**Hand-over after the visit to the regional hospital group**

The group wants a wheeled, human-shaped robot for its reception halls. It greets visitors, answers questions on a portrait touch screen, points, shakes hands and leads people to a ward. Desk staff now lose hours walking visitors to lifts. The group buys by open tender, and its own technicians will maintain the robots. We would build about 100 a year.

**What the tender asks**
- 1,600 mm tall; at most 750 mm wide and 750 mm deep with the arms hanging; 55 kg.
- 28 driven axes in all: two wheels, and the rest in the head, arms and five-fingered hands.
- Each hand holds a filled cup, 0.3 kg.
- At least 0.6 m/s on the level, and 1:12 ramps both ways. It stops within 250 mm, also on a freshly mopped floor (friction 0.3).
- 24 V on board, 48 W mean draw, 8 hours between charges.
- Screen of 20 inches or more. Its touch area must cover 800 to 1,100 mm above the floor, for wheelchair users.

**Safety among the public**
- Someone leaning on it with 80 N at 1.3 m, from any side, must not push it over.
- A hand caught in an arm joint feels less than 140 N (ISO/TS 15066).
- A stop button takes power from wheels and arms, and the robot then stays put, also on a ramp. One porter must still be able to roll a dead robot out of the way.

**Service**
- A technician takes off an arm with hand tools and without opening the body.

**Money and making**
- The tender ceiling is about €20,000, so our works cost should stay under €9,000.
- We are a sheet-metal and plastics shop. We lay no glass fibre, and 100 a year will not pay for injection moulds.

# The design

**What the corridor and the cup ask**

1. **Load cases.** I size for 59 kg, my estimate of the whole. A 1:12 ramp pulls back with 59 × 9.81 / 12 = 48 N. On 175 mm wheels that is 48 / 2 × 0.0875 = 2.1 N m each. A level arm weighs about 1.5 kg, centred 0.225 m out. With the cup at 0.47 m the shoulder needs (1.5 × 0.225 + 0.3 × 0.47) × 9.81 = 4.7 N m.

2. **Sharing out 28 axes.** Two go to the wheels and four to the head (turn, nod, two eyes). Each arm gets eleven: shoulder swing and lift, arm twist, elbow, wrist twist and bend, five fingers.

**Two wheels that must grip a wet floor**

3. **Castors, not balancing.** A robot that balances on two wheels falls when the stop button cuts its power. Mine stands on four castors, with the driven wheels between them.

4. **Sprung wheels.** At the foot of a ramp the castors would lift fixed wheels about 9.5 mm off the floor. Each motor therefore rides in a steel cradle on two upright 12 mm posts, 12 mm down and 11 mm up. A pivoted arm is cheaper, but braking in one direction would unload its wheel. Two springs (0.92 N/mm, pressed 46 mm) and the cradle's weight press each wheel down with about 130 N. On a mopped floor that brakes at 2 × 130 × 0.3 / 59 = 1.32 m/s², or 0.19 m from 0.7 m/s.

5. **Motors.** A 60 W gearmotor gives 0.191 × 30 × 0.86 = 4.9 N m against 2.1. Its spring-applied brake holds 0.2 × 30 = 6 N m.

**A tall body on a small base**

6. **Feet, not ballast.** Ballast would add to a mass that is already over the limit. The 5 mm steel chassis and the battery lie low, and eight acetal feet hang 10 mm above the floor near the rim. The toe feet stand 260 mm ahead of the centre of mass. About 208 mm of that is left once the robot has tilted, so it goes over at 59 × 9.81 × 0.208 / 1.3 = 93 N.

7. **A mast carries, shells only cover.** Load-bearing shells would need laminates or moulds that we cannot make. Two 25 × 25 × 2 steel tubes rise from an 8 mm aluminium deck. An 80 N push at 1.3 m puts about 40 MPa on them at the lowest screw holes; S235 yields at 235. The deck stands on four posts, which leave a 25 mm gap for the lidar.

8. **Screen.** A 23 inch display leans back 12 degrees with its centre at 1,035 mm, so its lit area runs from 790 to 1,280 mm. It hooks onto four pins in the mast before it is screwed, because one person cannot hold it and drive screws.

**Arms that are strong enough, but not too strong**

9. **Bus servos.** Strain-wave drives would be stiffer, but 26 of them would use up the cost target. Metal-geared 12 V servos in four sizes do the work:

| Axis | Asked, N m | Rated, N m |
|---|---|---|
| Shoulder swing | 4.7 | 7 |
| Shoulder lift | 3.9 | 7 |
| Arm twist | 1.8 | 2 |
| Elbow | 2.2 | 5 |
| Wrist bend | 0.4 | 0.9 |

Wrist twist has 0.4 × 2 × 0.9 = 0.72 N m through its gears. The 0.9 kg head, even 100 mm off its axis, asks 0.9 of the nod's 2 N m.

10. **Pinching.** The lift is limited to 7.5 N m, which stays under 140 N beyond 54 mm from its axis; the sleeve's edge in the armpit lies about 65 mm out. The swing has the same limit, for a hand caught against the screen. The elbow is limited to 5 N m, or 5 / 0.042 = 119 N where a hand in the crook touches the elbow's ball.

11. **Bearings take the bending.** An arm hung on a servo's own output would load its small bearings. Swing, twist and head turn run on hollow shafts in two 6805 bearings. An arm lifted sideways with a cup puts about 5.5 N m on them, and 5.5 / 0.007 = 790 N on each, against some 2.6 kN static. The other large joints are U brackets of 3 mm aluminium, gripping the servo on both sides.

**Five fingers without a heavy hand**

12. **Servos in the forearm.** Five servos do not fit in the palm, and their weight there would load every joint above. They pull wires through sheaths and a hollow wrist gear. A pulley of 6 mm working radius turns a stalled 1 N m into 167 N; the wire bears about 270. A spring in each joint opens the finger.

13. **Grip.** The sheaths pass about 0.7 of the pull, so at the servo's rated 0.4 N m a knuckle has some 0.27 N m, less up to 0.04 for its spring. At 86 mm that is 2.7 N a finger. Four press the cup into the palm with 11 N, and it asks 0.3 × 9.81 / (2 × 0.3) = 5.

**Stopping, and moving a dead robot**

14. **Two relays in series.** Each contact of the stop button drops one, so a single welded contact cannot keep the drives alive. The host computer stays on.

15. **Brake release.** A knob in the heel pulls both brake levers by one cable, and its switch keeps the drives off.

16. **Cables.** One trunk climbs behind the lidar and between the mast tubes. Four of each arm's six leads pass a 12-pole plug at the shoulder, where the arm comes off.

**Making 100 a year without moulds**

- Large shells: 3 mm ABS, vacuum-formed in open halves whose sides lean in away from the open edge, then routed.
- Small covers, palms, ribs and servo beds: sintered PA12, which needs no tools and allows undercuts.
- Finger segments: ABS, printed lying so that the layers run along the finger.
- Chassis, cradles, beam and brackets: laser-cut steel, bent where needed; the mast is welded in a jig.
- Joint brackets: aluminium flat bar, bent 0.5 mm wide and shimmed, because bends scatter.
- Shafts, housings, gears and pulleys: turned, then milled, hobbed or broached.
- Bought: servos, gearmotors, castors, display, lidar, battery, safety edge, relays, bearings.

**Order of assembly**

1. Weld chassis and mast.
2. Fit castors, cradles, wheels, battery, electronics tray and safety edge.
3. Add deck, mast and swivels, then slide on the shoe covers.
4. Fit neck and shoulder servos and draw in the shoulder looms.
5. Hang the front shells, the screen, the back shells and the back box.
6. Build hands and forearms on the bench, hang the arms, plug them in and close their shells.
7. Fit the head and set the zeros.

For service, either shoe cover comes off alone by two screws; its leads are then unplugged and, at the heel, the brake cable is unhooked.

**Check against the brief**

- Height 1,600 mm: met.
- Width and depth: met, 638 mm over the rim and about 660 mm deep; hanging arms stay within 720.
- Mass 55 kg: missed, estimated at 59. The wider stance below adds to it, so the group must be asked what excess it accepts.
- 28 axes: met.
- Cup of 0.3 kg: grip met on paper, 11 N against 5. Arm twist isn't shown: it has at most a tenth in hand, on an estimated arm weight. The arm must be weighed and its worst pose worked out again; above 2 N m the twist needs a stronger servo.
- Speed: met, 0.7 m/s on the level; the motors' 3000 / 30 = 100 rpm would give 0.92.
- Ramps: met, at 0.4 m/s, with 4.9 N m a wheel against 2.1, and 2 × 130 × 0.3 = 78 N of grip on a wet floor against 48. At the ramp's foot, where the wheels hang lower and press with 110 N each, 66 N are left.
- Stop within 250 mm: not shown yet. At 59 kg it slides about 185 mm on the level and 160 downhill at the reduced speed, which leaves relays and brakes 0.065 / 0.7 = 0.09 s to act; their delay must be measured. The mass that the wider stance adds lengthens both slides, so they must be worked out again.
- 24 V: met. Mean draw of 48 W: open. Display, host and lidar take 20 + 8 + 2 = 30 W, which leaves 18 for wheels, brakes, servos and losses; to be worked out for a day's rounds, then tested.
- 8 hours: met on paper at 48 W, since the 20 Ah battery gives 24 × 20 / 48 = 10. One of 15 Ah would be about 0.8 kg lighter, but gives only 24 × 15 / 48 = 7.5.
- Screen size and touch height: met, 23 inches and 790 to 1,280 mm.
- 80 N push: missed. By estimate the robot withstands it backward, with 59 × 9.81 × 0.25 / 1.3 = 111 N over its heel feet, but only if it comes slowly; not shown forward, where two level arms with cups leave 93 − 2 × 4.7 / 1.3 = 86 N; sideways to be tested. The front castors touch the floor 0.191 m ahead of the centre of mass and 0.219 m ahead of the sprung wheels, so the robot already rocks onto its toe feet at (59 × 9.81 × 0.191 − 260 × 0.219) / 1.3 = 41 N. A sudden lean therefore lands on them with a swing that 93 N may not stop: castors and feet must stand further out, within the 750 mm allowed. How far is to be worked out for a sudden 80 N from every side, and the wheels' travel with it, since castors further apart lift them more on ramps.
- 140 N pinch: met on paper in the elbow, to be measured. In the armpit the arm's own weight adds about 1.2 N m, and (7.5 + 1.2) / 0.065 = 134 N is too close to call; if it measures more, the lift's limit must come down, since it needs only 3.9. Only software keeps the arms off the screen, which begins 87 mm from the swing's axis. The swing stalls at 14.7 N m, which would press there with 14.7 / 0.087 = 169 N. It therefore has the lift's limit of 7.5, or 7.5 / 0.087 = 86 N; it needs 4.7.
- Stop button: met; on a ramp the brakes hold 6 N m a wheel against 2.1. The arms have no brakes, so a raised arm sinks slowly, and its weight presses a hand in the armpit with at most 3.9 / 0.065 = 60 N. How fast it sinks is to be tried before release.
- Dead robot: about 25 N to roll, to be tested.
- Arm removal: met; only the arm's own shells come off.
- Works cost: not costed. Bus servos, formed shells, printed covers and bent bar serve it.

**To do next; the model below has none of this yet**

1. Settle the stance, with the wheels' travel and the stopping distance, and try it with sudden pushes. Release waits for this.
2. Weigh the arm and work out its twist again. Measure the pinch at the screen, in the armpit and in the elbow, and how fast a raised arm sinks without power. Release waits for this too.
3. Cost the robot, work out its mean draw, and ask the group about the mass, before we bid.

design.py (build123d, millimetres) builds the pieces and their assembly, and ends with product, the parts list, where each made piece names the folder of its shop programs. Part 1 of 5:

FILE: design.py
"""Hospital reception and guide robot: 1600 mm high, 28 driven axes, on two wheels."""

import math
from bisect import bisect
from collections import defaultdict
from contextlib import contextmanager
from functools import cache
from itertools import accumulate
from typing import NamedTuple

from build123d import *


# ---------------------------------------------------------------- outer form


class Form(NamedTuple):
    """A sculpted body. Rows: height, half width, front y, back y, y of the widest line,
    fullness (2 an ellipse, 5 nearly square), depth of the crease down the front and, if it tapers, by how much the back is narrower."""
    rows: tuple
    points: int = 24  # round each section
    sections: int = 12
    crease: float = 1  # half width of the crease
    draft: float = 0  # degrees by which the sides lean in from the widest line


SHOE = Form(((30, 309, -330, 320, -170, 2.9, 62, 30), (60, 305, -323, 314, -165, 2.9, 64, 29), (100, 294, -304, 295, -150, 2.9, 66, 22),
             (140, 277, -273, 262, -120, 2.9, 62, 13), (175, 255, -233, 220, -80, 2.9, 54, 5), (196, 234, -197, 186, -45, 3, 44, 1),
             (205, 208, -162, 156, -15, 3, 30, 0)), 48, 14, 78)
SKIRT = Form(((230, 240, -176, 172, 0, 3.2, 26), (250, 234, -173, 168, 0, 3.2, 26), (272, 227, -170, 164, 0, 3.2, 25),
              (400, 213, -160, 153, 0, 3.3, 24), (505, 198, -150, 142, 0, 3.3, 22), (536, 193, -146, 138, 0, 3.3, 21),
              (547, 187, -140, 132, 0, 3.2, 20), (561, 175, -120, 116, 0, 2.9, 17), (573, 165, -103, 102, 0, 2.8, 15)), 64, 30, 30, 3)
SKIRT_TOP = 561
THIGH = Form(((562, 170, -111, 108, 0, 2.8, 16), (630, 177, -113, 110, 0, 2.8, 16), (700, 180, -113, 112, 0, 2.8, 12),
              (770, 177, -111, 110, 0, 2.8, 6), (825, 168, -105, 104, 0, 2.8, 2)), 48, 14, 40, 3)
HIP = Form(((642, 192, -127, 125, 0, 3, 0), (740, 197, -131, 129, 0, 3, 0), (812, 195, -130, 127, 0, 2.9, 0),
            (870, 176, -122, 112, 0, 2.8, 0), (920, 156, -111, 93, 0, 2.8, 0), (946, 147, -106, 84, 0, 2.8, 0)), 32, 12, draft=3)
WAIST = Form(((946, 148, -107, 85, 0, 2.8, 0), (958, 149, -108, 85, 0, 2.8, 0), (968, 147, -106, 84, 0, 2.8, 0)), 32, 3, draft=3)
CHEST = Form(((969, 145, -104, 82, 0, 2.8, 0), (1005, 141, -103, 80, 0, 2.8, 0), (1055, 135, -102, 78, 0, 2.8, 0),
              (1115, 154, -101, 81, 0, 3.2, 0), (1170, 185, -100, 84, 0, 4, 0), (1225, 194, -103, 85, 0, 4.6, 0),
              (1275, 196, -135, 85, 0, 5, 0), (1305, 195, -147, 85, 0, 5, 0), (1336, 188, -131, 82, 0, 4.2, 0),
              (1357, 158, -98, 76, 0, 3.4, 0), (1372, 108, -65, 64, 0, 2.6, 0), (1379, 62, -50, 50, 0, 2.1, 0),
              (1387, 38, -38, 38, 0, 2, 0)), 40, 30, draft=3)
HEAD = Form(((1405, 54, -74, 52, -30, 2.3, 0), (1414, 78, -86, 62, -36, 2.4, 0), (1435, 102, -93, 76, -32, 2.7, 0),
             (1468, 115, -96, 95, -12, 3.3, 0), (1505, 118, -96, 100, 0, 3.6, 0), (1540, 116, -94, 100, 0, 3.6, 0),
             (1551, 112, -92, 96, 0, 3.6, 0), (1556, 105, -88, 90, 0, 3.5, 0)), 32, 16)
BROW = Form(((1548, 97, -83, 84, -10, 3.3, 0), (1562, 96, -83, 79, -12, 3.3, 0), (1578, 94, -83, 58, -20, 3.4, 0),
             (1590, 87, -81, 26, -30, 3.2, 0), (1597, 62, -77, -4, -40, 2.8, 0), (1600, 30, -66, -26, -46, 2.3, 0)), 28, 12)
# Forearm and palm hang from the centre of their joint.
FOREARM = Form(((-198, 31, -31, 31, 0, 2, 0), (-180, 32, -34, 34, 0, 2.1, 0), (-145, 36, -39, 39, 0, 2.2, 0),
                (-95, 40, -41, 41, 0, 2.2, 0), (-55, 41, -41, 41, 0, 2.1, 0), (-15, 41, -41, 41, 0, 2, 0)), 16, 7)
PALM = Form(((-91, 13, -42, 42, 0, 4.5, 0), (-72, 20, -43, 43, 0, 3.2, 0), (-42, 26, -41, 41, 0, 2.6, 0), (-16, 30, -35, 35, 0, 2.2, 0),
             (0, 31, -31, 31, 0, 2, 0), (10, 29, -29, 29, 0, 2, 0), (17, 25, -25, 25, 0, 2, 0)), 24, 12)

ON_FLOOR = (Align.CENTER, Align.CENTER, Align.MIN)
HANGING = (Align.CENTER, Align.CENTER, Align.MAX)
X, Y, Z = Vector(1, 0, 0), Vector(0, 1, 0), Vector(0, 0, 1)
FRONT, BACK, LEFT, MIDDLE, RIGHT = -1, 1, 1, 0, -1  # signs of y and of x; left is the robot's own
FAR = 2000


def outline(form, row):
    """Points round one section, anticlockwise from the middle of the back."""
    z, half, front, back, widest, fullness, crease, *taper = row
    steps, quarters = form.points // 4, []
    for depth, narrower in ((back - widest, sum(taper)), (front - widest, 0)):
        fine, lean = [], narrower + math.tan(math.radians(form.draft)) * abs(depth)
        for k in range(201):
            across, along = (abs(f(k * math.pi / 400)) ** (2 / fullness) for f in (math.sin, math.cos))
            fine.append(Vector((half - lean * along) * across, widest + depth * along, z))
        run = [0, *accumulate((b - a).length for a, b in zip(fine, fine[1:]))]
        spots = [(bisect(run, s := run[-1] * k / steps) - 1, s) for k in range(steps)]
        quarters.append([fine[i] + (fine[i + 1] - fine[i]) * ((s - run[i]) / (run[i + 1] - run[i])) for i, s in spots] + [fine[-1]])
    creased = [p + Vector(0, crease * math.exp(-(p.X / form.crease) ** 2), 0) for p in quarters[1]]
    side = quarters[0] + creased[-2::-1]
    return [Vector(-p.X, p.Y, z) for p in side] + side[-2:0:-1]


def faired(form):
    """The form's rows at gentle steps, on curves that pass through the given ones and never overshoot them."""
    rows = form.rows
    steps = [math.hypot(b[0] - a[0], max(abs(v - u) for u, v in zip(a[1:4], b[1:4]))) ** 0.6 for a, b in zip(rows, rows[1:])]
    rates = [[(v - u) / h for u, v in zip(a, b)] for a, b, h in zip(rows, rows[1:], steps)]
    slopes = [rates[0], *([2 * p * q / (p + q) if p * q > 0 else 0 for p, q in zip(a, b)] for a, b in zip(rates, rates[1:])), rates[-1]]
    run, out = [0, *accumulate(steps)], []
    for i in range(form.sections - 1):
        k = bisect(run, s := i * run[-1] / (form.sections - 1)) - 1
        t, h = (s - run[k]) / steps[k], steps[k]
        out.append([(1 + 2 * t) * (1 - t) ** 2 * a + t * (1 - t) ** 2 * h * p + t * t * (3 - 2 * t) * b + t * t * (t - 1) * h * q
                    for a, b, p, q in zip(rows[k], rows[k + 1], slopes[k], slopes[k + 1])])
    return [*out, rows[-1]]


@cache
def body(form, inset=0.0, floor=None, roof=None):
    """The form as a solid, or the room that lies inset within it. floor and roof move its ends in, or out if negative;
    a room runs past both ends if they are left out."""
    grid = [outline(form, row) for row in faired(form)]
    ends = {0: form.rows[0][0] + (-bool(inset) if floor is None else floor),
            len(grid) - 1: form.rows[-1][0] - (-bool(inset) if roof is None else roof)}
    wires = []
    for i, ring in enumerate(grid):
        points = []
        for k, point in enumerate(ring):
            rise = grid[min(i + 1, len(grid) - 1)][k] - grid[max(i - 1, 0)][k]
            point = point - (ring[(k + 1) % len(ring)] - ring[k - 1]).cross(rise).normalized() * inset
            points.append(point + rise * ((ends[i] - point.Z) / rise.Z) if i in ends else point)
        wires.append(Wire([Edge.make_spline(points, periodic=True, parameters=list(range(len(points) + 1)))]))
    return Solid.make_loft(wires)


# ---------------------------------------------------------------- features

CLEARANCE = {2: 2.4, 2.5: 2.9, 3: 3.4, 4: 4.5, 5: 5.5, 6: 6.6, 8: 9}  # ISO 273 medium
PILOT = {2.2: 1.7, 2.9: 2.3}  # for thread-forming screws
GLUE_LINE, PRINT_PLAY = 0.1, 0.3


def cut(*tools):
    add(list(tools), mode=Mode.SUBTRACT)


def keep(tool):
    add(tool, mode=Mode.INTERSECT)


def span(size):
    return sorted(size) if isinstance(size, (tuple, list)) else (-size / 2, size / 2)


def block(x=FAR, y=FAR, z=2 * FAR):
    """A block; each size is a centred width or a pair of limits."""
    (x0, x1), (y0, y1), (z0, z1) = span(x), span(y), span(z)
    return Solid.make_box(x1 - x0, y1 - y0, z1 - z0, Plane((x0, y0, z0)))


def rod(d, start, way, length):
    return Solid.make_cylinder(d / 2, length, Plane(Vector(start), z_dir=way))


def prism(sketch, plane, size):
    """A flat sketch set on a plane and extruded between two offsets."""
    low, high = span(size)
    return Compound([Solid.extrude(plane.offset(low) * face, plane.z_dir * (high - low)) for face in sketch.faces()])


def corners(x, y):
    return [(i * x, j * y) for i in (1, -1) for j in (1, -1)]


def mirrored(half):
    """A whole outline from its right half, which is listed from the bottom up."""
    return [*half, *[(-x, y) for x, y in reversed(half) if x]]


def rounded_polygon(points, radius):
    with BuildSketch(mode=Mode.PRIVATE) as sketch:
        Polygon(*points, align=None)
        fillet(sketch.vertices(), radius)
    return sketch.sketch


def rounded_box(x, y, radius):
    (x0, x1), (y0, y1) = span(x), span(y)
    return rounded_polygon([(x0, y0), (x1, y0), (x1, y1), (x0, y1)], radius)


def swept_bar(half, first, last, reach=80):
    """The room that a round-ended bar needs as it swings about the origin between two directions, in degrees from +x."""
    a, b = (Vector(math.cos(math.radians(t)), math.sin(math.radians(t))) for t in (first, last))
    p, q = Vector(a.Y, -a.X) * half, Vector(-b.Y, b.X) * half
    middle = (a + b).normalized()
    with BuildSketch(mode=Mode.PRIVATE) as sketch:
        with BuildLine():
            Polyline(p, p + a * reach, middle * 1.5 * reach, q + b * reach, q)
            ThreePointArc(q, -middle * half, p)
        make_face()
    return sketch.sketch


def turned(profile, mode=Mode.ADD):
    """Revolves a profile of (diameter, z) about Z."""
    with BuildSketch(Plane.XZ, mode=Mode.PRIVATE) as sketch:
        Polygon(*[(d / 2, z) for d, z in profile], align=None)
    revolve(sketch.sketch, Axis.Z, mode=mode)


def drilled(d, spots, plane=Plane.XY, size=FAR):
    """Holes at spots on a plane, between two offsets from it."""
    low, high = span(size)
    cut(*[rod(d, plane.from_local_coords((u, v, low)), plane.z_dir, high - low) for u, v in spots])


def lead_in_pocket(mouth, x, y, depth, lead=1):
    """Cuts a square pocket below a plane, with a chamfer round its mouth."""
    (x0, x1), (y0, y1) = span(x), span(y)
    rings = [Wire.make_polygon([(x0 - g, y0 - g, z), (x1 + g, y0 - g, z), (x1 + g, y1 + g, z), (x0 - g, y1 + g, z)])
             for g, z in ((0, -depth), (0, -lead), (lead, 0))]
    cut(mouth.location * Solid.make_loft(rings, ruled=True))


class Fold(NamedTuple):
    """Bent sheet: corners of its middle line in XZ, thickness, inside radius. The bends run along Y."""
    path: tuple
    t: float
    radius: float


def channel(inside, first, second, t, radius, shim=0):
    """A U that stands on z = 0, with legs to these heights. The leg at +x is its datum; the other stands off by a shim."""
    x = (inside + t) / 2
    return Fold(((-x - shim, first), (-x - shim, t / 2), (x, t / 2), (x, second)), t, radius)


def hat(inside, clear, length, t, radius):
    """A bridge with two feet on z = 0."""
    x, top = (inside + t) / 2, clear + t / 2
    return Fold(((-length / 2, t / 2), (-x, t / 2), (-x, top), (x, top), (x, t / 2), (length / 2, t / 2)), t, radius)


def folded(fold, width):
    with BuildSketch(mode=Mode.PRIVATE) as sketch:
        with BuildLine():
            FilletPolyline(*fold.path, radius=fold.radius + fold.t / 2)
        trace(line_width=fold.t)
    add(prism(sketch.sketch, Plane.XZ, width))


def on_skin(form, start, way):
    """The tangent plane where a ray from inside leaves a form; its x lies level."""
    hits = body(form).find_intersection_points(Axis(start, way))
    point, normal = max(hits, key=lambda hit: hit[0].dot(Vector(way)))
    return Plane(point, Z.cross(normal), normal)


# ---------------------------------------------------------------- standard parts

CAP_HEAD = {2: (3.8, 1.5), 2.5: (4.5, 2), 3: (5.5, 2.5), 4: (7, 3), 5: (8.5, 4)}  # ISO 4762: head, key
BUTTON_HEAD = {3: (5.7, 2), 4: (7.6, 2.5), 5: (9.5, 3), 6: (10.5, 4), 8: (14, 5)}  # ISO 7380: head, key
PAN_HEAD = {2.2: (4.2, 1.8), 2.9: (5.5, 2.4)}  # head, height
BEARING_BORE, BEARING_D, BEARING_W, BEARING_RACE = 25, 37, 7, 28.8  # 6805
SHAFT_GROOVE_D, SHAFT_CLIP_T = 23.9, 1.2  # DIN 471 25
BORE_GROOVE_D, BORE_CLIP_T = 39, 1.5  # DIN 472 37
INSERT_D, INSERT_L = 5, 8
M2_WASHER, HUB_WASHER = (2.2, 5, 0.3), (2.7, 8, 0.8)  # ISO 7089 M2, DIN 9021 M2.5: bore, outside, thickness
CLINCH_HOLE, BOND_GAP = 4.2, 0.2  # for an M3 self-clinching nut; on the diameter, where a bearing is bonded into a print
RIVET_NUT, RIVET_NUT_L = {4: 6.1, 5: 7.1}, 10  # hole by thread; flush head


@cache
def make_cap_screw(d, length):
    head, key = CAP_HEAD[d]
    with BuildPart() as screw:
        turned([(0, -length), (0.77 * d, -length), (d, 0.12 * d - length), (d, 0), (head, 0), (head, d), (0, d)])
        with BuildSketch(Plane.XY.offset(d)):
            RegularPolygon(key / 2, 6, major_radius=False)
        extrude(amount=-0.55 * d, mode=Mode.SUBTRACT)
    return screw.part


@cache
def make_button_screw(d, length):
    head, key = BUTTON_HEAD[d]
    with BuildPart() as screw:
        turned([(0, -length), (0.77 * d, -length), (d, 0.12 * d - length), (d, 0), (head, 0), (head, 0.08 * d),
                (0.91 * head, 0.22 * d), (0.44 * head, 0.55 * d), (0, 0.55 * d)])
        with BuildSketch(Plane.XY.offset(0.55 * d)):
            RegularPolygon(key / 2, 6, major_radius=False)
        extrude(amount=-0.33 * d, mode=Mode.SUBTRACT)
    return screw.part


@cache
def make_tapping_screw(d, length):
    head, high = PAN_HEAD[d]
    with BuildPart() as screw:
        turned([(0, -length), (0.2 * d, -length), (d, 0.8 * d - length), (d, 0), (head, 0), (head, 0.58 * high), (0.66 * head, high), (0, high)])
        cut(block(d, d / 5, (high / 2, high)), block(d / 5, d, (high / 2, high)))
    return screw.part


def make_dowel(d, length):
    with BuildPart() as pin:
        Cylinder(d / 2, length, align=ON_FLOOR)
        chamfer(pin.edges().filter_by(GeomType.CIRCLE), d / 10)
    return pin.part


def make_ring(bore, outside, width):
    with BuildPart() as ring:
        turned([(bore, 0), (outside, 0), (outside, width), (bore, width)])
    return ring.part


def make_clinch_nut():
    with BuildPart() as nut:
        turned([(3, -0.9), (CLINCH_HOLE, -0.9), (CLINCH_HOLE, 0), (6.3, 0), (6.3, 1.5), (3, 1.5)])
    return nut.part


def make_lock_nut():
    with BuildPart() as nut:
        turned([(6, 0), (9.9, 0), (12, 0.8), (12, 4.4), (9.9, 5.2), (9.4, 5.2), (8, 7), (6, 7)])
        with BuildSketch():
            RegularPolygon(5, 6, major_radius=False)
        extrude(amount=7, mode=Mode.INTERSECT)
    return nut.part


def make_grommet(hole, panel):
    bore, lip = hole - 8, hole + 8
    with BuildPart() as grommet:
        turned([(bore, -panel - 2), (lip, -panel - 2), (lip, -panel), (hole, -panel), (hole, 0), (lip, 0), (lip, 2), (bore, 2)])
    return grommet.part


def make_circlip(bore, outside, t):
    with BuildPart() as clip:
        turned([(bore, 0), (outside, 0), (outside, t), (bore, t)])
        cut(block(4, (-outside, 0)))
    return clip.part


def make_standoff(d, length, stud=0):
    """A hexagon standoff on z = 0, tapped at the top; below it has a stud or is tapped too."""
    with BuildPart() as standoff:
        with BuildSketch():
            RegularPolygon(CAP_HEAD[d][0] / 2, 6, major_radius=False)
        extrude(amount=length)
        drilled(d, [(0, 0)], size=(length - 2.5 * d, length))
        if stud:
            Cylinder(d / 2, stud, align=HANGING)
        else:
            drilled(d, [(0, 0)], size=(0, 2.5 * d))
    return standoff.part


# ---------------------------------------------------------------- bus servos


class Servo(NamedTuple):
    """The output turns about Z; the case hangs below z = 0 with its long end at -x."""
    nose: float
    tail: float
    width: float
    depth: float
    screw: float
    rows: tuple  # of tapped holes in both faces, from the axis
    pitch: float  # across a row
    side_pitch: float  # of the two tapped holes in each side
    horn: float
    horn_holes: tuple

    @property
    def face_holes(self):
        return [(-x, side * self.pitch / 2) for x in self.rows for side in (1, -1)]

    @property
    def side_row(self):
        return sum(self.rows) / 2


HORN_TOP, HORN_PCD = 4, 14
HORN_HOLES = tuple(corners(HORN_PCD / math.sqrt(8), HORN_PCD / math.sqrt(8)))
HORN_DOWELS, DOWEL_D, DOWEL_L = ((0, HORN_PCD / 2), (0, -HORN_PCD / 2)), 3, 6
LARGE = Servo(15, 51, 30, 48, 3, (24, 46), 22, 16, 20, HORN_HOLES)
MEDIUM = Servo(11, 34, 25, 35, 3, (16, 30), 18, 16, 20, HORN_HOLES)
MINI = Servo(10.5, 30.5, 21, 30, 2, (14, 26), 15, 12, 16, ((6, 0), (-6, 0)))
SMALL = Servo(9.5, 24.5, 20, 23, 2, (12, 21), 15, 12, 16, ((6, 0), (-6, 0)))
SPINDLE_D, SPINDLE_COLLAR, SPINDLE_SEAT, SPINDLE_TOP, SPINDLE_SCREW = 6, 7.5, 3.5, 8, 2.5
SPLINE_TEETH, SPLINE_D, SPLINE_ROOT, SPLINE_PLAY = 25, 5.9, 5.4, 0.04  # the servo makers' 25T spline
SERVO_TAP, SOCKET_DEPTH, SIDE_SOCKET, FACE_SOCKET = 6.5, 3, 4, 4.5


def make_servo_case(servo):
    with BuildPart() as case:
        add(prism(rounded_box((-servo.tail, servo.nose), servo.width, 2), Plane.XY, (-servo.depth, 0)))
        drilled(SPINDLE_D + 0.1, [(0, 0)])
        drilled(servo.screw, servo.face_holes, size=(-SERVO_TAP, 0))
        drilled(servo.screw, servo.face_holes, size=(-servo.depth, SERVO_TAP - servo.depth))
        level = (-servo.depth / 2 - 4, -servo.depth / 2 + 4)
        for side in (1, -1):
            wall = side * servo.width / 2
            drilled(servo.screw, [(-servo.side_row, (k * servo.side_pitch - servo.depth) / 2) for k in (1, -1)], Plane.XZ, (wall, wall - side * SERVO_TAP))
            cut(block((-SIDE_SOCKET - 2, 2 - SIDE_SOCKET), (wall, wall - side * SOCKET_DEPTH), level))  # keyed bus sockets
        if servo is SMALL:  # a socket in and a socket out on either face
            cut(*[block((-servo.side_row - 2, 2 - servo.side_row), (k * FACE_SOCKET - 4, k * FACE_SOCKET + 4), z)
                  for k in (1, -1) for z in ((-SOCKET_DEPTH, 0), (-servo.depth, SOCKET_DEPTH - servo.depth))])
        else:
            cut(block((-servo.tail, SOCKET_DEPTH - servo.tail), 4, level))
    return case.part


def make_servo_horn(servo, idler):
    with BuildPart() as horn:
        add(rod(SPINDLE_D, (0, 0, 1), -Z, servo.depth + 2 if idler else servo.depth))
        add(rod(servo.horn - 0.04, (0, 0, HORN_TOP), -Z, HORN_TOP - 0.2))
        if idler:
            add(rod(servo.horn, (0, 0, -servo.depth - HORN_TOP), Z, HORN_TOP - 0.2))
        drilled(servo.screw, servo.horn_holes)
        if servo is not MINI:
            with PolarLocations(HORN_PCD / 2, 4):
                Hole(DOWEL_D / 2 + 0.02)
    return horn.part


def spline_outline(play=0.0):
    return [tuple((X * ((SPLINE_D, SPLINE_ROOT)[k % 2] + play) / 2).rotate(Axis.Z, 180 * k / SPLINE_TEETH))[:2] for k in range(2 * SPLINE_TEETH)]


def spline(top, play=0.0):
    with BuildSketch(mode=Mode.PRIVATE) as teeth:
        Polygon(*spline_outline(play), align=None)
    return prism(teeth.sketch, Plane.XY, (SPINDLE_SEAT, top))


def make_servo_spindle():
    with BuildPart() as spindle:
        add(rod(SPINDLE_D, (0, 0, 1), -Z, SMALL.depth - 7))
        add(rod(SPINDLE_COLLAR, (0, 0, SPINDLE_SEAT), -Z, SPINDLE_SEAT - 0.2))
        add(spline(SPINDLE_TOP))
        drilled(SPINDLE_SCREW, [(0, 0)], size=(SPINDLE_TOP - SERVO_TAP, SPINDLE_TOP))
    return spindle.part


HUB_TOP = 10.5  # on every servo spindle, where its screw bears
HUB_FACE = HUB_TOP - HUB_WASHER[2]
DISC_HOLES = [(y, x) for x, y in SMALL.horn_holes]


def make_disc_horn():
    with BuildPart() as horn:
        add(rod(SPINDLE_COLLAR + 1, (0, 0, SPINDLE_SEAT), Z, HUB_TOP - SPINDLE_SEAT))
        add(rod(SMALL.horn, (0, 0, HUB_TOP), -Z, BRACKET_T))
        cut(spline(SPINDLE_TOP + 0.3, SPLINE_PLAY))
        drilled(CLEARANCE[SPINDLE_SCREW], [(0, 0)])
        drilled(SMALL.screw, DISC_HOLES)
    return horn.part


# ---------------------------------------------------------------- electric units


class Unit(NamedTuple):
    """A boxed unit on z = 0, with a screw ear at each end of its length."""
    length: float
    width: float
    height: float

    @property
    def ears(self):
        return [(side * (self.length / 2 + 5), 0) for side in (1, -1)]


EAR_T = 2
DRIVER, RELAY, FUSE_BOX = Unit(80, 52, 26), Unit(32, 30, 40), Unit(70, 44, 32)
SERVO_SUPPLY, HOST_SUPPLY, HOST = Unit(74, 74, 32), Unit(50, 44, 22), Unit(120, 84, 26)
RESISTOR, SMALL_RELAY = Unit(28, 16, 15), Unit(24, 16, 26)
SONAR_PITCH, SONAR_D = 20, 14
SPEAKER_D, SPEAKER_DEPTH = 57, 17


def make_unit(unit, fins=0):
    with BuildPart() as box:
        add(prism(rounded_box(unit.length, unit.width, 2), Plane.XY, (0, unit.height)))
        add(prism(rounded_box(unit.length + 20, min(unit.width - 4, 20), 3), Plane.XY, (0, EAR_T)))
        drilled(CLEARANCE[3], unit.ears)
        if fins:
            with Locations((0, 0, unit.height)), GridLocations(0, unit.width / (fins + 1), 1, fins):
                Box(unit.length, 3, 8, mode=Mode.SUBTRACT)
    return box.part


def make_barrel(d, length, proud, lens=0):
    """A round sensor that sits in a hole of a shell, whose outer face is z = 0."""
    with BuildPart() as barrel:
        add(rod(d, (0, 0, proud), -Z, length))
        chamfer(barrel.edges().sort_by(Axis.Z)[-1], 0.8)
        if lens:
            drilled(lens, [(0, 0)], size=(proud - 1, proud))
    return barrel.part


def make_sonar():
    with BuildPart() as sonar:
        add(block(42, 20, (-14, -12)))
        with GridLocations(SONAR_PITCH, 0, 2, 1):
            Cylinder(SONAR_D / 2 - 0.1, 12, align=HANGING)
            Cylinder(SONAR_D / 2 - 1.2, 1, align=HANGING, mode=Mode.SUBTRACT)
    return sonar.part


def make_speaker():
    with BuildPart() as speaker:
        turned([(0, -5), (18, -6), (SPEAKER_D - 7, 0), (SPEAKER_D, 0), (SPEAKER_D, -3), (32, -10), (32, -SPEAKER_DEPTH), (0, -SPEAKER_DEPTH)])
    return speaker.part


STOP_DISC_D, STOP_DISC_T = 60, 2  # spreads a blow on the stop button over the cover
STOP_HOLE, SWITCH_HOLE, SOCKET_HOLE = 22.3, 20.2, 16.2  # the stop button's: IEC 60947-5-1


def make_stop_button():
    with BuildPart() as button:
        turned([(0, -45), (20, -45), (20, -14), (22, -14), (22, 0), (29.5, 0), (29.5, 11), (20, 11), (20, 20), (40, 22), (40, 32), (30, 39), (0, 39)])
    return button.part


def make_power_switch():
    with BuildPart() as switch:
        turned([(0, -30), (18, -30), (18, -14), (20, -14), (20, 0), (25, 0), (23, 2.5), (16, 2.5), (16, 4), (0, 4)])
    return switch.part


def make_charge_socket():
    with BuildPart() as socket:
        turned([(0, -16), (14, -16), (14, -11), (16, -11), (16, 0), (20, 0), (20, 2), (16, 2), (16, 7), (13, 7), (13, -2), (0, -2)])
    return socket.part


def make_panel_nut(d):
    with BuildPart() as nut:
        with BuildSketch():
            RegularPolygon(d / 2 + 2.5, 6, major_radius=False)
            Circle(d / 2, mode=Mode.SUBTRACT)
        extrude(amount=-4)
    return nut.part


# ---------------------------------------------------------------- swivel of shoulder, upper arm and neck
# It stands in its servo's frame, on a plate from z = 0 to BRACKET_T.

BRACKET_T, BRACKET_R = 3, 4
HOUSING_D, HOUSING_TOP, CHAMBER_D, WINDOW_W, WINDOW_TOP = 52, 38, 34, 29, 18
HOUSING_HOLES, HOUSING_TAP = corners(13, 18), 7
BEARING_SEAT, JOURNAL_D = 20, BEARING_BORE + 0.01  # the journal is k5, the seat H7
BEARING_TOP = BEARING_SEAT + 2 * BEARING_W
SHAFT_BORE, SHAFT_FLOOR, SHAFT_SHOULDER = 20, 3, 27
PILOT_Z, PILOT_D, PILOT_BORE = HORN_TOP - 2, 23, LARGE.horn  # the collar that centres the shaft on the horn
# The shaft's port, 157 degrees wide, lets plugs through; at either end of any range it shares 10 mm of way with the housing's window.
PORT_X, PORT_W, PORT_Z = 2, 8, 13
FLANGE_D, FLANGE_T, SWIVEL_L, FLANGE_PCD, FLANGE_STEP = 38, 5.5, 44, 31, 45
FLANGE_THREADS = [tuple((X * FLANGE_PCD / 2).rotate(Axis.Z, angle))[:2] for angle in range(0, 360, FLANGE_STEP)]
FLANGE_HOLES = FLANGE_THREADS[1::2]
HORN_HOLE, FLOAT_HOLE, CABLE_HOLE, BRACKET_HOLE, LEAD_IN = 24, 3.6, 12, 16, 0.5
SHAFT_END = [(PILOT_D, PILOT_Z), (PILOT_D, HORN_TOP - LEAD_IN), (JOURNAL_D, HORN_TOP + LEAD_IN)]
SHAFT_RECESS = [(PILOT_BORE, HORN_TOP), (PILOT_BORE, PILOT_Z + 0.3), (PILOT_BORE + 0.6, PILOT_Z)]


def make_swivel_housing():
    groove = BEARING_TOP + BORE_CLIP_T + 0.1
    with BuildPart() as housing:
        turned([(CHAMBER_D, BRACKET_T), (HOUSING_D, BRACKET_T), (HOUSING_D, HOUSING_TOP - LEAD_IN), (HOUSING_D - 2 * LEAD_IN, HOUSING_TOP),
                (BEARING_D + 2 * LEAD_IN, HOUSING_TOP), (BEARING_D, HOUSING_TOP - LEAD_IN), (BEARING_D, groove), (BORE_GROOVE_D, groove),
                (BORE_GROOVE_D, BEARING_TOP), (BEARING_D, BEARING_TOP), (BEARING_D, BEARING_SEAT), (CHAMBER_D, BEARING_SEAT)])
        cut(block(y=WINDOW_W, z=(0, WINDOW_TOP)))  # way for the cable, and room for the servo's screws
        drilled(3, HOUSING_HOLES, size=(0, BRACKET_T + HOUSING_TAP))
        drilled(2.5, HOUSING_HOLES, size=(0, BRACKET_T + HOUSING_TAP + 2))
    return housing.part


def make_swivel_shaft():
    groove, under = BEARING_SEAT - SHAFT_CLIP_T - 0.1, SWIVEL_L - FLANGE_T
    with BuildPart() as shaft:
        turned([(0, HORN_TOP), *SHAFT_RECESS, *SHAFT_END, (JOURNAL_D, groove),
                (SHAFT_GROOVE_D, groove), (SHAFT_GROOVE_D, BEARING_SEAT), (JOURNAL_D, BEARING_SEAT), (JOURNAL_D, BEARING_TOP),
                (SHAFT_SHOULDER, BEARING_TOP), (SHAFT_SHOULDER, under), (FLANGE_D, under), (FLANGE_D, SWIVEL_L),
                (SHAFT_BORE + 2 * LEAD_IN, SWIVEL_L), (SHAFT_BORE, SWIVEL_L - LEAD_IN), (SHAFT_BORE, HORN_TOP + SHAFT_FLOOR), (0, HORN_TOP + SHAFT_FLOOR)])
        drilled(CLEARANCE[3], HORN_HOLES)
        drilled(DOWEL_D, HORN_DOWELS)
        drilled(3, FLANGE_THREADS)
        cut(block((PORT_X, FAR), z=(PORT_Z - PORT_W / 2, PORT_Z + PORT_W / 2)))
    return shaft.part


def make_cable_bush(hole):
    with BuildPart() as bush:
        turned([(hole - 1.7, -3.5), (hole, -3.5), (hole, 0), (hole + 1.5, 0), (hole + 1.5, 0.6), (hole - 0.9, 0.6), (hole - 1.7, 0)])
    return bush.part


def swivel_holes(servo, plane, size=FAR):
    """The holes of the plate between a servo and its swivel."""
    drilled(HORN_HOLE, [(0, 0)], plane, size)
    drilled(CLEARANCE[3], servo.face_holes, plane, size)
    drilled(FLOAT_HOLE, HOUSING_HOLES, plane, size)  # the housing finds its place on the shaft before it is screwed down


# ---------------------------------------------------------------- shoulder, upper arm, elbow
# Shells of arms and head are printed in nylon powder, since ABS of this length lifts off the bed

SHOULDER_X, SHOULDER_Z, UPPER_ARM_L = 250, 1258, 180
ARM_REACH, HINGE_REACH = 66, 65  # from a swivel's flange to the next axis
TWIST_DROP = UPPER_ARM_L - ARM_REACH - SWIVEL_L  # the twist servo's face, below the shoulder
BRACKET_W, ARM_YOKE_W, HINGE_YOKE_W, HINGE_YOKE_L = 32, 36, 22, 47
HINGE_YOKE_HOLES, ELBOW_YOKE_HOLES, SHELL_SCREW_X, YOKE_TONGUE = corners(13, 6), corners(20, 6), 12.5, (28, MEDIUM.tail + 1)
PRINT_WALL, BOSS_D, HEAD_ROOM = 2.5, 9, 6.2
SHOULDER_R, UPPER_ARM_RADII = 48, ((46.5, -65), (42, -160))
UPPER_RIM, UPPER_RIM_SLANT, UPPER_BOSSES = -150, 8, ((34, -106), (-34, -106))
CAP_R, CAP_WALL, CAP_NECK_D, CAP_NECK_L = 44.5, 2, 72, 62
ELBOW_R, ELBOW_SLEEVE_R, ELBOW_SLEEVE_TOP, ELBOW_BOSSES = 42, 38, 46, ((33, 35), (-33, 35))
SWING_RANGE, LIFT_RANGE, TWIST_RANGE, ELBOW_RANGE = (-30, 100), (4, 55), (-30, 30), (0, 90)
ARMPIT = (LIFT_RANGE[0] - 16, LIFT_RANGE[1])  # with the arm down, the shell stays 14 mm under the cap's neck

# Each U is bent 0.5 wider than its servo, +-0.4 as the bends scatter. The horn's side is screwed down first;
# the gap at the idler's side then takes a shim, chosen from 0.1 to 0.9.
SHIM_T, SHIM_EDGE = 0.5, 4.5
ARM_BRACKET = channel(LARGE.depth, *[ARM_REACH - LARGE.rows[0] + 5] * 2, BRACKET_T, BRACKET_R, SHIM_T)
HINGE_BRACKET = channel(MEDIUM.depth, *[HINGE_REACH - MEDIUM.rows[0] + 4.5] * 2, BRACKET_T, BRACKET_R, SHIM_T)
ARM_YOKE = channel(LARGE.depth + 2 * HORN_TOP, *[TWIST_DROP + BRACKET_T + ARM_YOKE_W / 2] * 2, BRACKET_T, BRACKET_R, SHIM_T)
ELBOW_YOKE = channel(LARGE.depth + 2 * HORN_TOP, *[HINGE_YOKE_L + HINGE_YOKE_W / 2] * 2, BRACKET_T, BRACKET_R, SHIM_T)
HINGE_YOKE = channel(MEDIUM.depth + 2 * HORN_TOP, *[HINGE_YOKE_L + HINGE_YOKE_W / 2] * 2, BRACKET_T, BRACKET_R, SHIM_T)
YOKE_DOWEL_L = 12  # 6 mm stand out of the yoke, for a pin puller


def case_shim(servo):
    with BuildPart() as shim:
        extrude(rounded_box((-servo.rows[1] - SHIM_EDGE, SHIM_EDGE - servo.rows[0]), servo.pitch + 2 * SHIM_EDGE, 2), SHIM_T)
        drilled(FLOAT_HOLE, servo.face_holes)
    return shim.part


def make_arm_bracket_shim():
    return case_shim(LARGE)


def make_hinge_bracket_shim():
    return case_shim(MEDIUM)


def make_yoke_shim():
    with BuildPart() as shim:
        Cylinder(HINGE_YOKE_W / 2, SHIM_T, align=ON_FLOOR)
        drilled(FLOAT_HOLE, HORN_HOLES)
    return shim.part


def servo_bracket(fold, servo, reach):
    """A U on a swivel's flange that grips the next servo's case."""
    with BuildPart() as bracket:
        folded(fold, BRACKET_W)
        drilled(BRACKET_HOLE, [(0, 0)])
        drilled(CLEARANCE[3], FLANGE_HOLES)
        drilled(CLEARANCE[3], [(y, reach + x) for x, y in servo.face_holes], Plane.YZ)
    return bracket.part


def make_arm_bracket():
    return servo_bracket(ARM_BRACKET, LARGE, ARM_REACH)


def make_hinge_bracket():
    return servo_bracket(HINGE_BRACKET, MEDIUM, HINGE_REACH)


def yoke(fold, width):
    """A U whose round-ended legs are screwed to a servo's horn and idler, and dowelled to the horn."""
    axis = fold.path[0][1] - width / 2
    folded(fold, width)
    cut(block(z=(axis, FAR)) - rod(width, (-FAR, 0, axis), X, 2 * FAR))
    drilled(CLEARANCE[3], [(u, axis + v) for u, v in HORN_HOLES], Plane.YZ)
    drilled(DOWEL_D, [(u, axis + v) for u, v in HORN_DOWELS], Plane.YZ)


def make_arm_yoke():
    with BuildPart() as part:
        yoke(ARM_YOKE, ARM_YOKE_W)
        add(block(YOKE_TONGUE[0], (0, YOKE_TONGUE[1]), (0, BRACKET_T)))  # under the twist servo
        swivel_holes(MEDIUM, Plane((0, 0, 0), -Y, Z))
        drilled(3, [(side * SHELL_SCREW_X, TWIST_DROP + BRACKET_T) for side in (1, -1)], Plane.YZ)
    return part.part


def make_elbow_yoke():
    with BuildPart() as part:
        yoke(ELBOW_YOKE, HINGE_YOKE_W)
        drilled(CLEARANCE[3], ELBOW_YOKE_HOLES)
    return part.part


def make_hinge_yoke():
    with BuildPart() as part:
        yoke(HINGE_YOKE, HINGE_YOKE_W)
        drilled(CLEARANCE[3], HINGE_YOKE_HOLES)
    return part.part


def ball_with_neck(radius, neck, length, plane):
    """A ball about the origin with a neck along the plane's y."""
    root = (neck, math.sqrt(radius**2 - neck**2))
    with BuildSketch(mode=Mode.PRIVATE) as profile:
        with BuildLine():
            Polyline(root, (neck, length), (0, length), (0, -radius))
            ThreePointArc((0, -radius), (radius, 0), root)
        make_face()
    return Solid.revolve(plane * profile.face(), 360, Axis((0, 0, 0), plane.y_dir))


def side_screws(servo, plane):
    """Counterbored holes on the way to a servo's side holes; the plane lies on that side, its x across the pair."""
    spots = [(side * servo.side_pitch / 2, 0) for side in (1, -1)]
    drilled(CLEARANCE[servo.screw], spots, plane, (0, 3))
    drilled(max(CAP_HEAD[servo.screw][0], M2_WASHER[1]) + 0.8, spots, plane, (3, 40))


CAP_SEAT = Plane((-LARGE.side_row, 0, -LARGE.width / 2), Y, -Z)
ELBOW_SEAT = Plane((0, LARGE.width / 2, LARGE.side_row), X, Y)


# The arm's loom plugs into a socket on top of the lift servo, which two fingers reach through the cap's slot
ARM_SOCKET, ARM_SOCKET_WINDOW, HOLDER_WALL, PLUG_NOSE, BARB = (17, 19, 7.4), 23, (-7, -5), (7, 17, 5.6), 0.6
ARM_SOCKET_AT, ARM_PLUG_L = Pos(0, 0, LARGE.width / 2 + BRACKET_T + ARM_SOCKET[2] / 2), 9


def make_socket_holder():
    seat, width = LARGE.width / 2 + BRACKET_T, ARM_SOCKET_WINDOW + 2 * BRACKET_T
    with BuildPart() as holder:
        add(block((-LARGE.side_row - 6, HOLDER_WALL[1]), width, (seat - BRACKET_T, seat)))
        add(block(HOLDER_WALL, width, (seat, seat + ARM_SOCKET[2] + BRACKET_T)))
        cut(block(y=ARM_SOCKET_WINDOW + PRINT_PLAY, z=(seat, seat + ARM_SOCKET[2] + PRINT_PLAY)))
        drilled(CLEARANCE[3], [(-LARGE.side_row, k * LARGE.side_pitch / 2) for k in (1, -1)])
    return holder.part


def make_arm_socket():
    """Its mouth is x = 0."""
    (length, width, height), ear = ARM_SOCKET, ARM_SOCKET_WINDOW / 2
    with BuildPart() as socket:
        add([block((-length, 0), width, height), block((-length, 1.5 - length), 2 * ear, 4)])
        for k in (1, -1):  # sprung ears behind the holder's wall, stops before it
            add(block((-length, HOLDER_WALL[1]), (k * (ear - 0.8), k * ear), 4))
            add(block((HOLDER_WALL[0] - 1.5, HOLDER_WALL[0]), (k * ear, k * (ear + BARB)), 4))
            add(block((HOLDER_WALL[1], HOLDER_WALL[1] + 1), (k * 4, k * width / 2), (0, height / 2 + 1.5)))
        add(block((-2.5, -1), 4, (0, height / 2 + BARB + 0.1)))  # catch
        cut(block((-PLUG_NOSE[0], 0), PLUG_NOSE[1] + 0.1, PLUG_NOSE[2] + 0.1))
    return socket.part


def make_arm_plug():
    top = ARM_SOCKET[2] / 2
    with BuildPart() as plug:
        add([block((0, ARM_PLUG_L), *ARM_SOCKET[1:]), block((0.2 - PLUG_NOSE[0], 0), *PLUG_NOSE[1:])])
        add([block((ARM_PLUG_L - 2, ARM_PLUG_L), 4, (0, top + 2)), block((-4, ARM_PLUG_L), 4, (top + 1, top + 2)),
             block((-4, -2.5), 4, (top + 0.1, top + 2))])  # latch
    return plug.part


def make_shoulder_cap():
    along = Plane((0, 0, 0), -Z, Y)
    with BuildPart() as cap:
        add(ball_with_neck(CAP_R, CAP_NECK_D / 2, CAP_NECK_L, along))
        cut(ball_with_neck(CAP_R - CAP_WALL, CAP_NECK_D / 2 - CAP_WALL, CAP_NECK_L + 1, along) - prism(rounded_box(27, 11, 4), CAP_SEAT, (0, 40)))
        cut(prism(swept_bar(ARM_YOKE_W / 2 + 1.5, LIFT_RANGE[0] - 92, 45), Plane.XZ, FAR))
        side_screws(LARGE, CAP_SEAT)
    return cap.part


def upper_arm_body(inset):
    radius, (middle, end) = SHOULDER_R - inset, [(r - inset, z) for r, z in UPPER_ARM_RADII]
    with BuildSketch(Plane.XZ, mode=Mode.PRIVATE) as profile:
        with BuildLine():
            RadiusArc((0, radius), (radius, 0), radius)
            ThreePointArc((radius, 0), middle, end)
            Polyline(end, (0, end[1]), (0, radius))
        make_face()
    return Solid.revolve(profile.sketch.face(), 360, Axis.Z)


def seam_screws(spots, face):
    """Holes for the screws that draw a back half onto its front half."""
    if face == FRONT:
        drilled(PILOT[2.9], spots, Plane.XZ, (0, 10.5))
    else:
        drilled(CLEARANCE[3], spots, Plane.XZ, (-4, 0))
        drilled(HEAD_ROOM, spots, Plane.XZ, (-60, -4))


def yoke_face(side, face):
    """Where a shell bears on the arm's yoke; the idler's leg lies behind on the left arm, in front on the right."""
    return LARGE.depth / 2 + HORN_TOP + BRACKET_T + SHIM_T * (face == side)


@cache
def upper_arm_shell(side, face):
    leg = yoke_face(side, face)
    screws = [(k * SHELL_SCREW_X, 0) for k in (1, -1)]
    bosses = [rod(BOSS_D, (x, face * leg, z), Y * face, 30) for x, z in screws] + [rod(BOSS_D, (x, -60, z), Y, 120) for x, z in UPPER_BOSSES]
    ways = [Vector(-math.cos(math.radians(a)), 0, math.sin(math.radians(a))) for a in ARMPIT]
    with BuildPart() as shell:
        add(upper_arm_body(0))
        split(bisect_by=Plane.XY.offset(UPPER_RIM).rotated((-UPPER_RIM_SLANT, 0, 0)))
        fillet(shell.faces().filter_by(GeomType.PLANE)[0].edges(), RIM_ROUND)
        cut(upper_arm_body(PRINT_WALL).cut(*bosses))
        keep(block(y=(0, face * FAR)))
        with BuildSketch(Plane.XZ):  # the cap's neck sweeps through this opening as the arm lifts
            Polygon((0, 0), *[(80 * way.X, 80 * way.Z) for way in reversed(ways)], align=None)
        extrude(amount=CAP_NECK_D / 2 + 1, both=True, mode=Mode.SUBTRACT)
        for way in ways:
            cut(rod(CAP_NECK_D + 2.4, way * 20, way, 60))
        add([boss & upper_arm_body(1) for boss in bosses[:2]])
        drilled(CLEARANCE[3], screws, Plane.XZ)
        drilled(HEAD_ROOM, screws, Plane.XZ, (-face * (leg + 3), -face * 60))
        seam_screws(UPPER_BOSSES, face)
        if side == RIGHT:
            mirror(about=Plane.YZ, mode=Mode.REPLACE)
    return shell.part


def make_left_upper_arm_front():
    return upper_arm_shell(LEFT, FRONT)


def make_left_upper_arm_back():
    return upper_arm_shell(LEFT, BACK)


def make_right_upper_arm_front():
    return upper_arm_shell(RIGHT, FRONT)


def make_right_upper_arm_back():
    return upper_arm_shell(RIGHT, BACK)


def elbow_cover(face):
    leg = LARGE.depth / 2 + HORN_TOP
    bosses = [rod(BOSS_D, (x, -60, z), Y, 120) for x, z in ELBOW_BOSSES] + [prism(rounded_box(27, 11, 4), ELBOW_SEAT, (0, 40))]
    with BuildPart() as cover:
        add(ball_with_neck(ELBOW_R, ELBOW_SLEEVE_R, ELBOW_SLEEVE_TOP, Plane.XZ))
        cut(ball_with_neck(ELBOW_R - CAP_WALL, ELBOW_SLEEVE_R - CAP_WALL, ELBOW_SLEEVE_TOP + 1, Plane.XZ).cut(*bosses))
        keep(block(y=(0, face * FAR)))
        for side in (1, -1):  # slots for the yoke's legs
            cut(prism(swept_bar(HINGE_YOKE_W / 2 + 1, -90 - ELBOW_RANGE[1], -90), Plane.YZ, (side * (leg - 0.7), side * (leg + BRACKET_T + 0.7 + SHIM_T * (side > 0)))))
        cut(prism(swept_bar(4, -168, -55), Plane.YZ, 8))  # slot for the cable
        seam_screws(ELBOW_BOSSES, face)
        if face == BACK:
            side_screws(MEDIUM, ELBOW_SEAT)
    return cover.part


def make_elbow_cover_front():
    return elbow_cover(FRONT)


def make_elbow_cover_back():
    return elbow_cover(BACK)


# ---------------------------------------------------------------- forearm and wrist; heights count from the elbow's axis

FOREARM_L, FOREARM_RIM, FOREARM_RIM_SLANT, CUFF_TOP, CUFF_H = 213, -33, 16, -187, 1.2
# In the crook the rim dips on an arc and is thickened to a blunt lip; at full bend it stays 12 mm off the upper arm
CROOK_R, CROOK_Z, CROOK_LIP, CROOK_CHAMFER_Y, RIM_ROUND = 45, -12, (5.5, 4), -21, 1.2
WRIST_TWIST_RANGE, WRIST_BEND_RANGE = (-45, 45), (-25, 25)
# The servo bed and all on it
BED_T, BED_HEAD, SHELF, SHELF_T, BED_WALL_X, BED_FOOT = 3, 8, -126, 3, 20, (-184.5, -172)
BED_FACE, CHEEK_Y, CHEEK_END = SMALL.depth / 2, 24.5, -89  # the cheeks take side loads from the shells to the yoke
# Finger servos, thumb first: the side on which the pulley lies, y and z of the spindle
FINGER_SERVOS = ((-1, -20.5, -115.5), (1, -10.25, -80.5), (-1, 0, -115.5), (1, 10.25, -80.5), (-1, 20.5, -115.5))
PULLEY_D, PULLEY_GROOVE_D, PULLEY_GROOVE_W, PULLEY_GROOVE_Z, TENDON_HOLE, CRIMP_HOLE, NIPPLE_HOLE = 16, 11.2, 1.5, 6.5, 2, 3.5, 2.8
TENDON_D = 0.8  # over the nylon coat of a 0.6 mm rope
PULLEY_R = (PULLEY_GROOVE_D + TENDON_D) / 2  # to the middle of the wire
SHEATH_D, SHEATH_BEND, SHEATH_FRICTION, FERRULE_D, FERRULE_L, FERRULE_END = 2, 15, 0.1, 3, 5, 0.5
# Where each sheath enters the wrist gear: x toward its pulley's side, y, z
SHEATH_LANES, SHEATH_TURN_Z = ((2, -5.3, -162), (3, -3.3, -168), (3, -1.1, -168), (3, 1.1, -168), (3, 3.3, -168)), -147
GEAR_MODULE, GEAR_TEETH, PINION_TEETH, GEAR_FACE, BACKLASH = 1, 28, 14, (-171.5, -162.5), 0.15
PINION_SHIFT, PINION_HUB, PINION_RECESS = 0.2, 11, 8.5  # the gear is shifted back as much
GEAR_CENTRES = GEAR_MODULE * (GEAR_TEETH + PINION_TEETH) / 2
WRIST_SERVO_Z, WRIST_BEARING_Z, WRIST_BORE, FORK_SCREWS = -153, -181, 14, ((0, 9.75), (0, -9.75))
PINION_FACE = sorted(WRIST_SERVO_Z - z for z in GEAR_FACE)
PINION_D, GEAR_D = (GEAR_MODULE * (teeth + 2 + 2 * shift) for teeth, shift in ((PINION_TEETH, PINION_SHIFT), (GEAR_TEETH, -PINION_SHIFT)))
GEAR_END, GEAR_SHOULDER, FORK_TAP = WRIST_BEARING_Z + 0.2, WRIST_BEARING_Z + BEARING_W, 8  # short of the bearing's face: the fork clamps the ring
GEAR_OUTSIDE = [(BEARING_BORE - 1, GEAR_END), (BEARING_BORE, GEAR_END + LEAD_IN), (BEARING_BORE, GEAR_SHOULDER), (SHAFT_SHOULDER, GEAR_SHOULDER),
                (SHAFT_SHOULDER, GEAR_FACE[0]), (GEAR_D, GEAR_FACE[0]), (GEAR_D, GEAR_FACE[1])]

GEAR_INSIDE = [(WRIST_BORE + 6, GEAR_FACE[1]), (WRIST_BORE, GEAR_FACE[1] - 4), (WRIST_BORE, GEAR_END)]
FORK_BAR, FORK_T, FORK_R = (-190.5, -185.5), 4, 9
FOREARM_SCREWS = ((-26, -60), (-26, -80), (26, -70), (-8, -135), (-8, -162))  # y, z
FOREARM_SEAT_X, BED_CABLE = (16, 16, 16, 27, 27), (-4, 18)
WRIST_SERVO_SEAT = Plane((SMALL.width / 2, GEAR_CENTRES - SMALL.side_row, WRIST_SERVO_Z + SMALL.depth / 2), Z, X)
POCKET_Y, POCKET_Z = (GEAR_CENTRES - SMALL.tail, GEAR_CENTRES + 3), WRIST_SERVO_Z + 2


def shelf_seat(servo, lane):
    """A ferrule's seat, on the tangent from its pulley to its lane."""
    (side, y, z), (_, row, end) = servo, lane
    slant = math.degrees(math.atan2(row - y, z - end) + math.asin(PULLEY_R / math.hypot(row - y, z - end)))
    start, down = Vector(side * (BED_FACE + PULLEY_GROOVE_Z), y, z) - (Y * PULLEY_R).rotate(Axis.X, slant), (-Z).rotate(Axis.X, slant)
    return Plane(start + down * ((SHELF - 2 - start.Z) / down.Z), X, down)


SHELF_SEATS = [shelf_seat(*pair) for pair in zip(FINGER_SERVOS, SHEATH_LANES)]


def make_sheath_ferrule():
    with BuildPart() as ferrule:
        turned([(1, 0), (FERRULE_D, 0), (FERRULE_D, FERRULE_L), (SHEATH_D, FERRULE_L), (SHEATH_D, FERRULE_END), (1, FERRULE_END)])
    return ferrule.part


def ferrule_seat(plane, depth=FERRULE_L):
    drilled(FERRULE_D + BOND_GAP, [(0, 0)], plane, (0, depth))


def finger_servo_screws():
    return [(y + k * SMALL.pitch / 2, z + row) for _, y, z in FINGER_SERVOS for k, row in zip((1, -1), SMALL.rows)]


def make_servo_bed():
    outer = BED_WALL_X + BED_T
    with BuildPart() as bed:
        add(prism(rounded_box(48, 62, 14), Plane.XY, (-HINGE_YOKE_L - BED_HEAD, -HINGE_YOKE_L)))
        add(block((BED_FACE, BED_FACE + BED_T), 61, (SHELF - 1, -HINGE_YOKE_L - 1)))
        add([block(2 * (BED_FACE + BED_T), (side * CHEEK_Y, side * (CHEEK_Y + BED_T)), (CHEEK_END, -HINGE_YOKE_L - 1)) for side in (1, -1)])
        add(prism(rounded_box(2 * outer, 64, 10), Plane.XY, (SHELF - SHELF_T, SHELF)))
        add([rod(FERRULE_D + 3.2, seat.origin, seat.z_dir, FERRULE_L) for seat in SHELF_SEATS])  # the sheaths bear on this shelf
        # The wrist servo's pocket, ribbed to both walls. Its closed end and the side that the servo is screwed to set the gears' centres.
        inside = (-SMALL.width / 2 - PRINT_PLAY, SMALL.width / 2)
        add(block((inside[0] - BED_T, inside[1] + BED_T), (POCKET_Y[0] - BED_T, POCKET_Y[1]), (POCKET_Z, SHELF - 1)))
        add(block(2 * outer, (11, 15), (POCKET_Z, POCKET_Z + 4)))
        lead_in_pocket(Plane((0, POCKET_Y[1], WRIST_SERVO_Z), X, Y), inside, (-SMALL.depth - PRINT_PLAY, 0), POCKET_Y[1] - POCKET_Y[0], LEAD_IN)
        with Locations((inside[0], GEAR_CENTRES - SIDE_SOCKET, WRIST_SERVO_Z + SMALL.depth / 2)):
            Box(2 * BED_T, 6, 10, mode=Mode.SUBTRACT)  # for its plug
        add([block((side * BED_WALL_X, side * outer), (-13, 13), (BED_FOOT[0] + 4, SHELF - 1)) for side in (1, -1)])
        add(rod(2 * outer + 1, (0, 0, BED_FOOT[0]), Z, BED_FOOT[1] - BED_FOOT[0]))
        for (y, z), seat in zip(FOREARM_SCREWS, FOREARM_SEAT_X):
            root = BED_WALL_X if seat > BED_WALL_X else 0
            add([rod(8, (side * root, y, z), X * side, seat - root) for side in (1, -1)])
        drilled(PILOT[2.9], FOREARM_SCREWS, Plane.YZ)
        groove, bore = WRIST_BEARING_Z - BORE_CLIP_T - 0.4, BEARING_D + BOND_GAP
        turned([(0, BED_FOOT[0]), (bore + 1, BED_FOOT[0]), (bore, BED_FOOT[0] + LEAD_IN), (bore, groove), (BORE_GROOVE_D, groove),
                (BORE_GROOVE_D, WRIST_BEARING_Z), (bore, WRIST_BEARING_Z), (bore, WRIST_BEARING_Z + BEARING_W),
                (CHAMBER_D, WRIST_BEARING_Z + BEARING_W), (CHAMBER_D, BED_FOOT[1]), (0, BED_FOOT[1])], Mode.SUBTRACT)
        drilled(PILOT[2.9], ELBOW_YOKE_HOLES, size=(-HINGE_YOKE_L - BED_HEAD, 0))
        cut(prism(rounded_box((-30, BED_CABLE[0] + 8), (BED_CABLE[1] - 5, 40), 3), Plane.XY, (-HINGE_YOKE_L - BED_HEAD, 0)))  # cable notch
        drilled(SPINDLE_COLLAR + 1, [(y, z) for side, y, z in FINGER_SERVOS if side > 0], Plane.YZ)
        drilled(CLEARANCE[2], finger_servo_screws(), Plane.YZ)
        for seat in SHELF_SEATS:
            drilled(TENDON_HOLE, [(0, 0)], seat, (-SHELF_T, 0))
            ferrule_seat(seat)
        side_screws(SMALL, WRIST_SERVO_SEAT)
        cut(Plane((0, CROOK_CHAMFER_Y, -HINGE_YOKE_L), X, Z - Y).location * block(60, 60, (0, 20)))
    return bed.part


@cache
def make_forearm_shell_left():
    rim = Plane.XY.offset(FOREARM_RIM).rotated((FOREARM_RIM_SLANT, 0, 0))
    bosses = [rod(BOSS_D, (seat, y, z), X, 30) for (y, z), seat in zip(FOREARM_SCREWS, FOREARM_SEAT_X)]
    with BuildPart() as shell:
        add(body(FOREARM, -CUFF_H, 0, 0))
        keep(block(z=(-FAR, CUFF_TOP)))
        add(body(FOREARM))
        keep(block(x=(0.1, FAR)))
        split(bisect_by=rim, keep=Keep.BOTTOM)
        cut(rod(2 * CROOK_R, (0, 0, CROOK_Z), -Y, 60))
        crook = max(shell.faces().filter_by(GeomType.CYLINDER), key=lambda face: face.area)
        chamfer(min(crook.edges().filter_by(GeomType.BSPLINE), key=lambda edge: edge.center().Y), RIM_ROUND)
        lip = rod(2 * (CROOK_R + CROOK_LIP[1]), (0, CROOK_CHAMFER_Y, CROOK_Z), -Y, 40) - body(FOREARM, CROOK_LIP[0])
        cut(body(FOREARM, PRINT_WALL).cut(lip).cut(*bosses))
        drilled(CLEARANCE[3], FOREARM_SCREWS, Plane.YZ)
        cut(*[rod(HEAD_ROOM, (seat + 3, y, z), X, 30) for (y, z), seat in zip(FOREARM_SCREWS, FOREARM_SEAT_X)])
    return shell.part


def other_hand(piece):
    with BuildPart() as part:
        add(piece)
        mirror(about=Plane.YZ, mode=Mode.REPLACE)
    return part.part


def make_forearm_shell_right():
    return other_hand(make_forearm_shell_left())


def make_finger_pulley():
    low, high = (PULLEY_GROOVE_Z + k * PULLEY_GROOVE_W / 2 for k in (-1, 1))
    with BuildPart() as pulley:
        turned([(0, SPINDLE_SEAT), (PULLEY_D, SPINDLE_SEAT), (PULLEY_D, low), (PULLEY_GROOVE_D, low), (PULLEY_GROOVE_D, high), (PULLEY_D, high),
                (PULLEY_D, HUB_FACE), (0, HUB_FACE)])
        cut(spline(HUB_FACE, SPLINE_PLAY))
        drilled(NIPPLE_HOLE, [(-PULLEY_GROOVE_D / 2, 0)])  # for the wire's crimp
    return pulley.part


def involute_teeth(teeth, shift, phase=0.5):
    """A spur gear's outline, 20 degrees pressure angle; phase is in pitches."""
    pitch = GEAR_MODULE * teeth / 2
    base, root, tip = pitch * math.cos(math.radians(20)), pitch + (shift - 1.25) * GEAR_MODULE, pitch + (shift + 1) * GEAR_MODULE
    thickness = GEAR_MODULE * (math.pi / 2 + 2 * shift * math.tan(math.radians(20))) - BACKLASH

    def roll(r):
        angle = math.acos(min(base / r, 1))
        return math.tan(angle) - angle

    def point(r, tooth, side):
        angle = 2 * math.pi * (tooth + phase) / teeth + side * (thickness / (2 * pitch) + roll(pitch) - roll(r))
        return r * math.cos(angle), r * math.sin(angle)

    with BuildSketch(mode=Mode.PRIVATE) as sketch:
        with BuildLine():
            for k in range(teeth):
                for side in (-1, 1):
                    ThreePointArc(*[point(r, k, side) for r in (base, pitch, tip)])
                Line(point(tip, k, -1), point(tip, k, 1))
                Polyline(point(base, k, 1), point(root, k, 1), point(root, k + 1, -1), point(base, k + 1, -1))
        make_face()
    return sketch.sketch


def make_wrist_pinion():
    with BuildPart() as pinion:
        add(prism(involute_teeth(PINION_TEETH, PINION_SHIFT), Plane.XY, PINION_FACE))
        add(rod(PINION_HUB, (0, 0, SPINDLE_SEAT), Z, PINION_FACE[0] - SPINDLE_SEAT))
        cut(spline(HUB_FACE, SPLINE_PLAY))
        drilled(PINION_RECESS, [(0, 0)], size=(HUB_FACE, FAR))
    return pinion.part


def make_wrist_gear():
    with BuildPart() as gear:
        add(prism(involute_teeth(GEAR_TEETH, -PINION_SHIFT), Plane.XY, (GEAR_SHOULDER, GEAR_FACE[1])))
        turned([*GEAR_OUTSIDE[3:5], (2 * GEAR_D, GEAR_FACE[0]), (2 * GEAR_D, GEAR_SHOULDER)], Mode.SUBTRACT)
        turned([(0, GEAR_END), *GEAR_OUTSIDE[:3], (0, GEAR_SHOULDER)])
        turned([(0, GEAR_FACE[1]), *GEAR_INSIDE, (0, GEAR_END)], Mode.SUBTRACT)
        drilled(2.5, FORK_SCREWS, size=(GEAR_END, GEAR_END + FORK_TAP))
        drilled(2.05, FORK_SCREWS, size=(GEAR_END, GEAR_END + FORK_TAP + 1.5))
    return gear.part
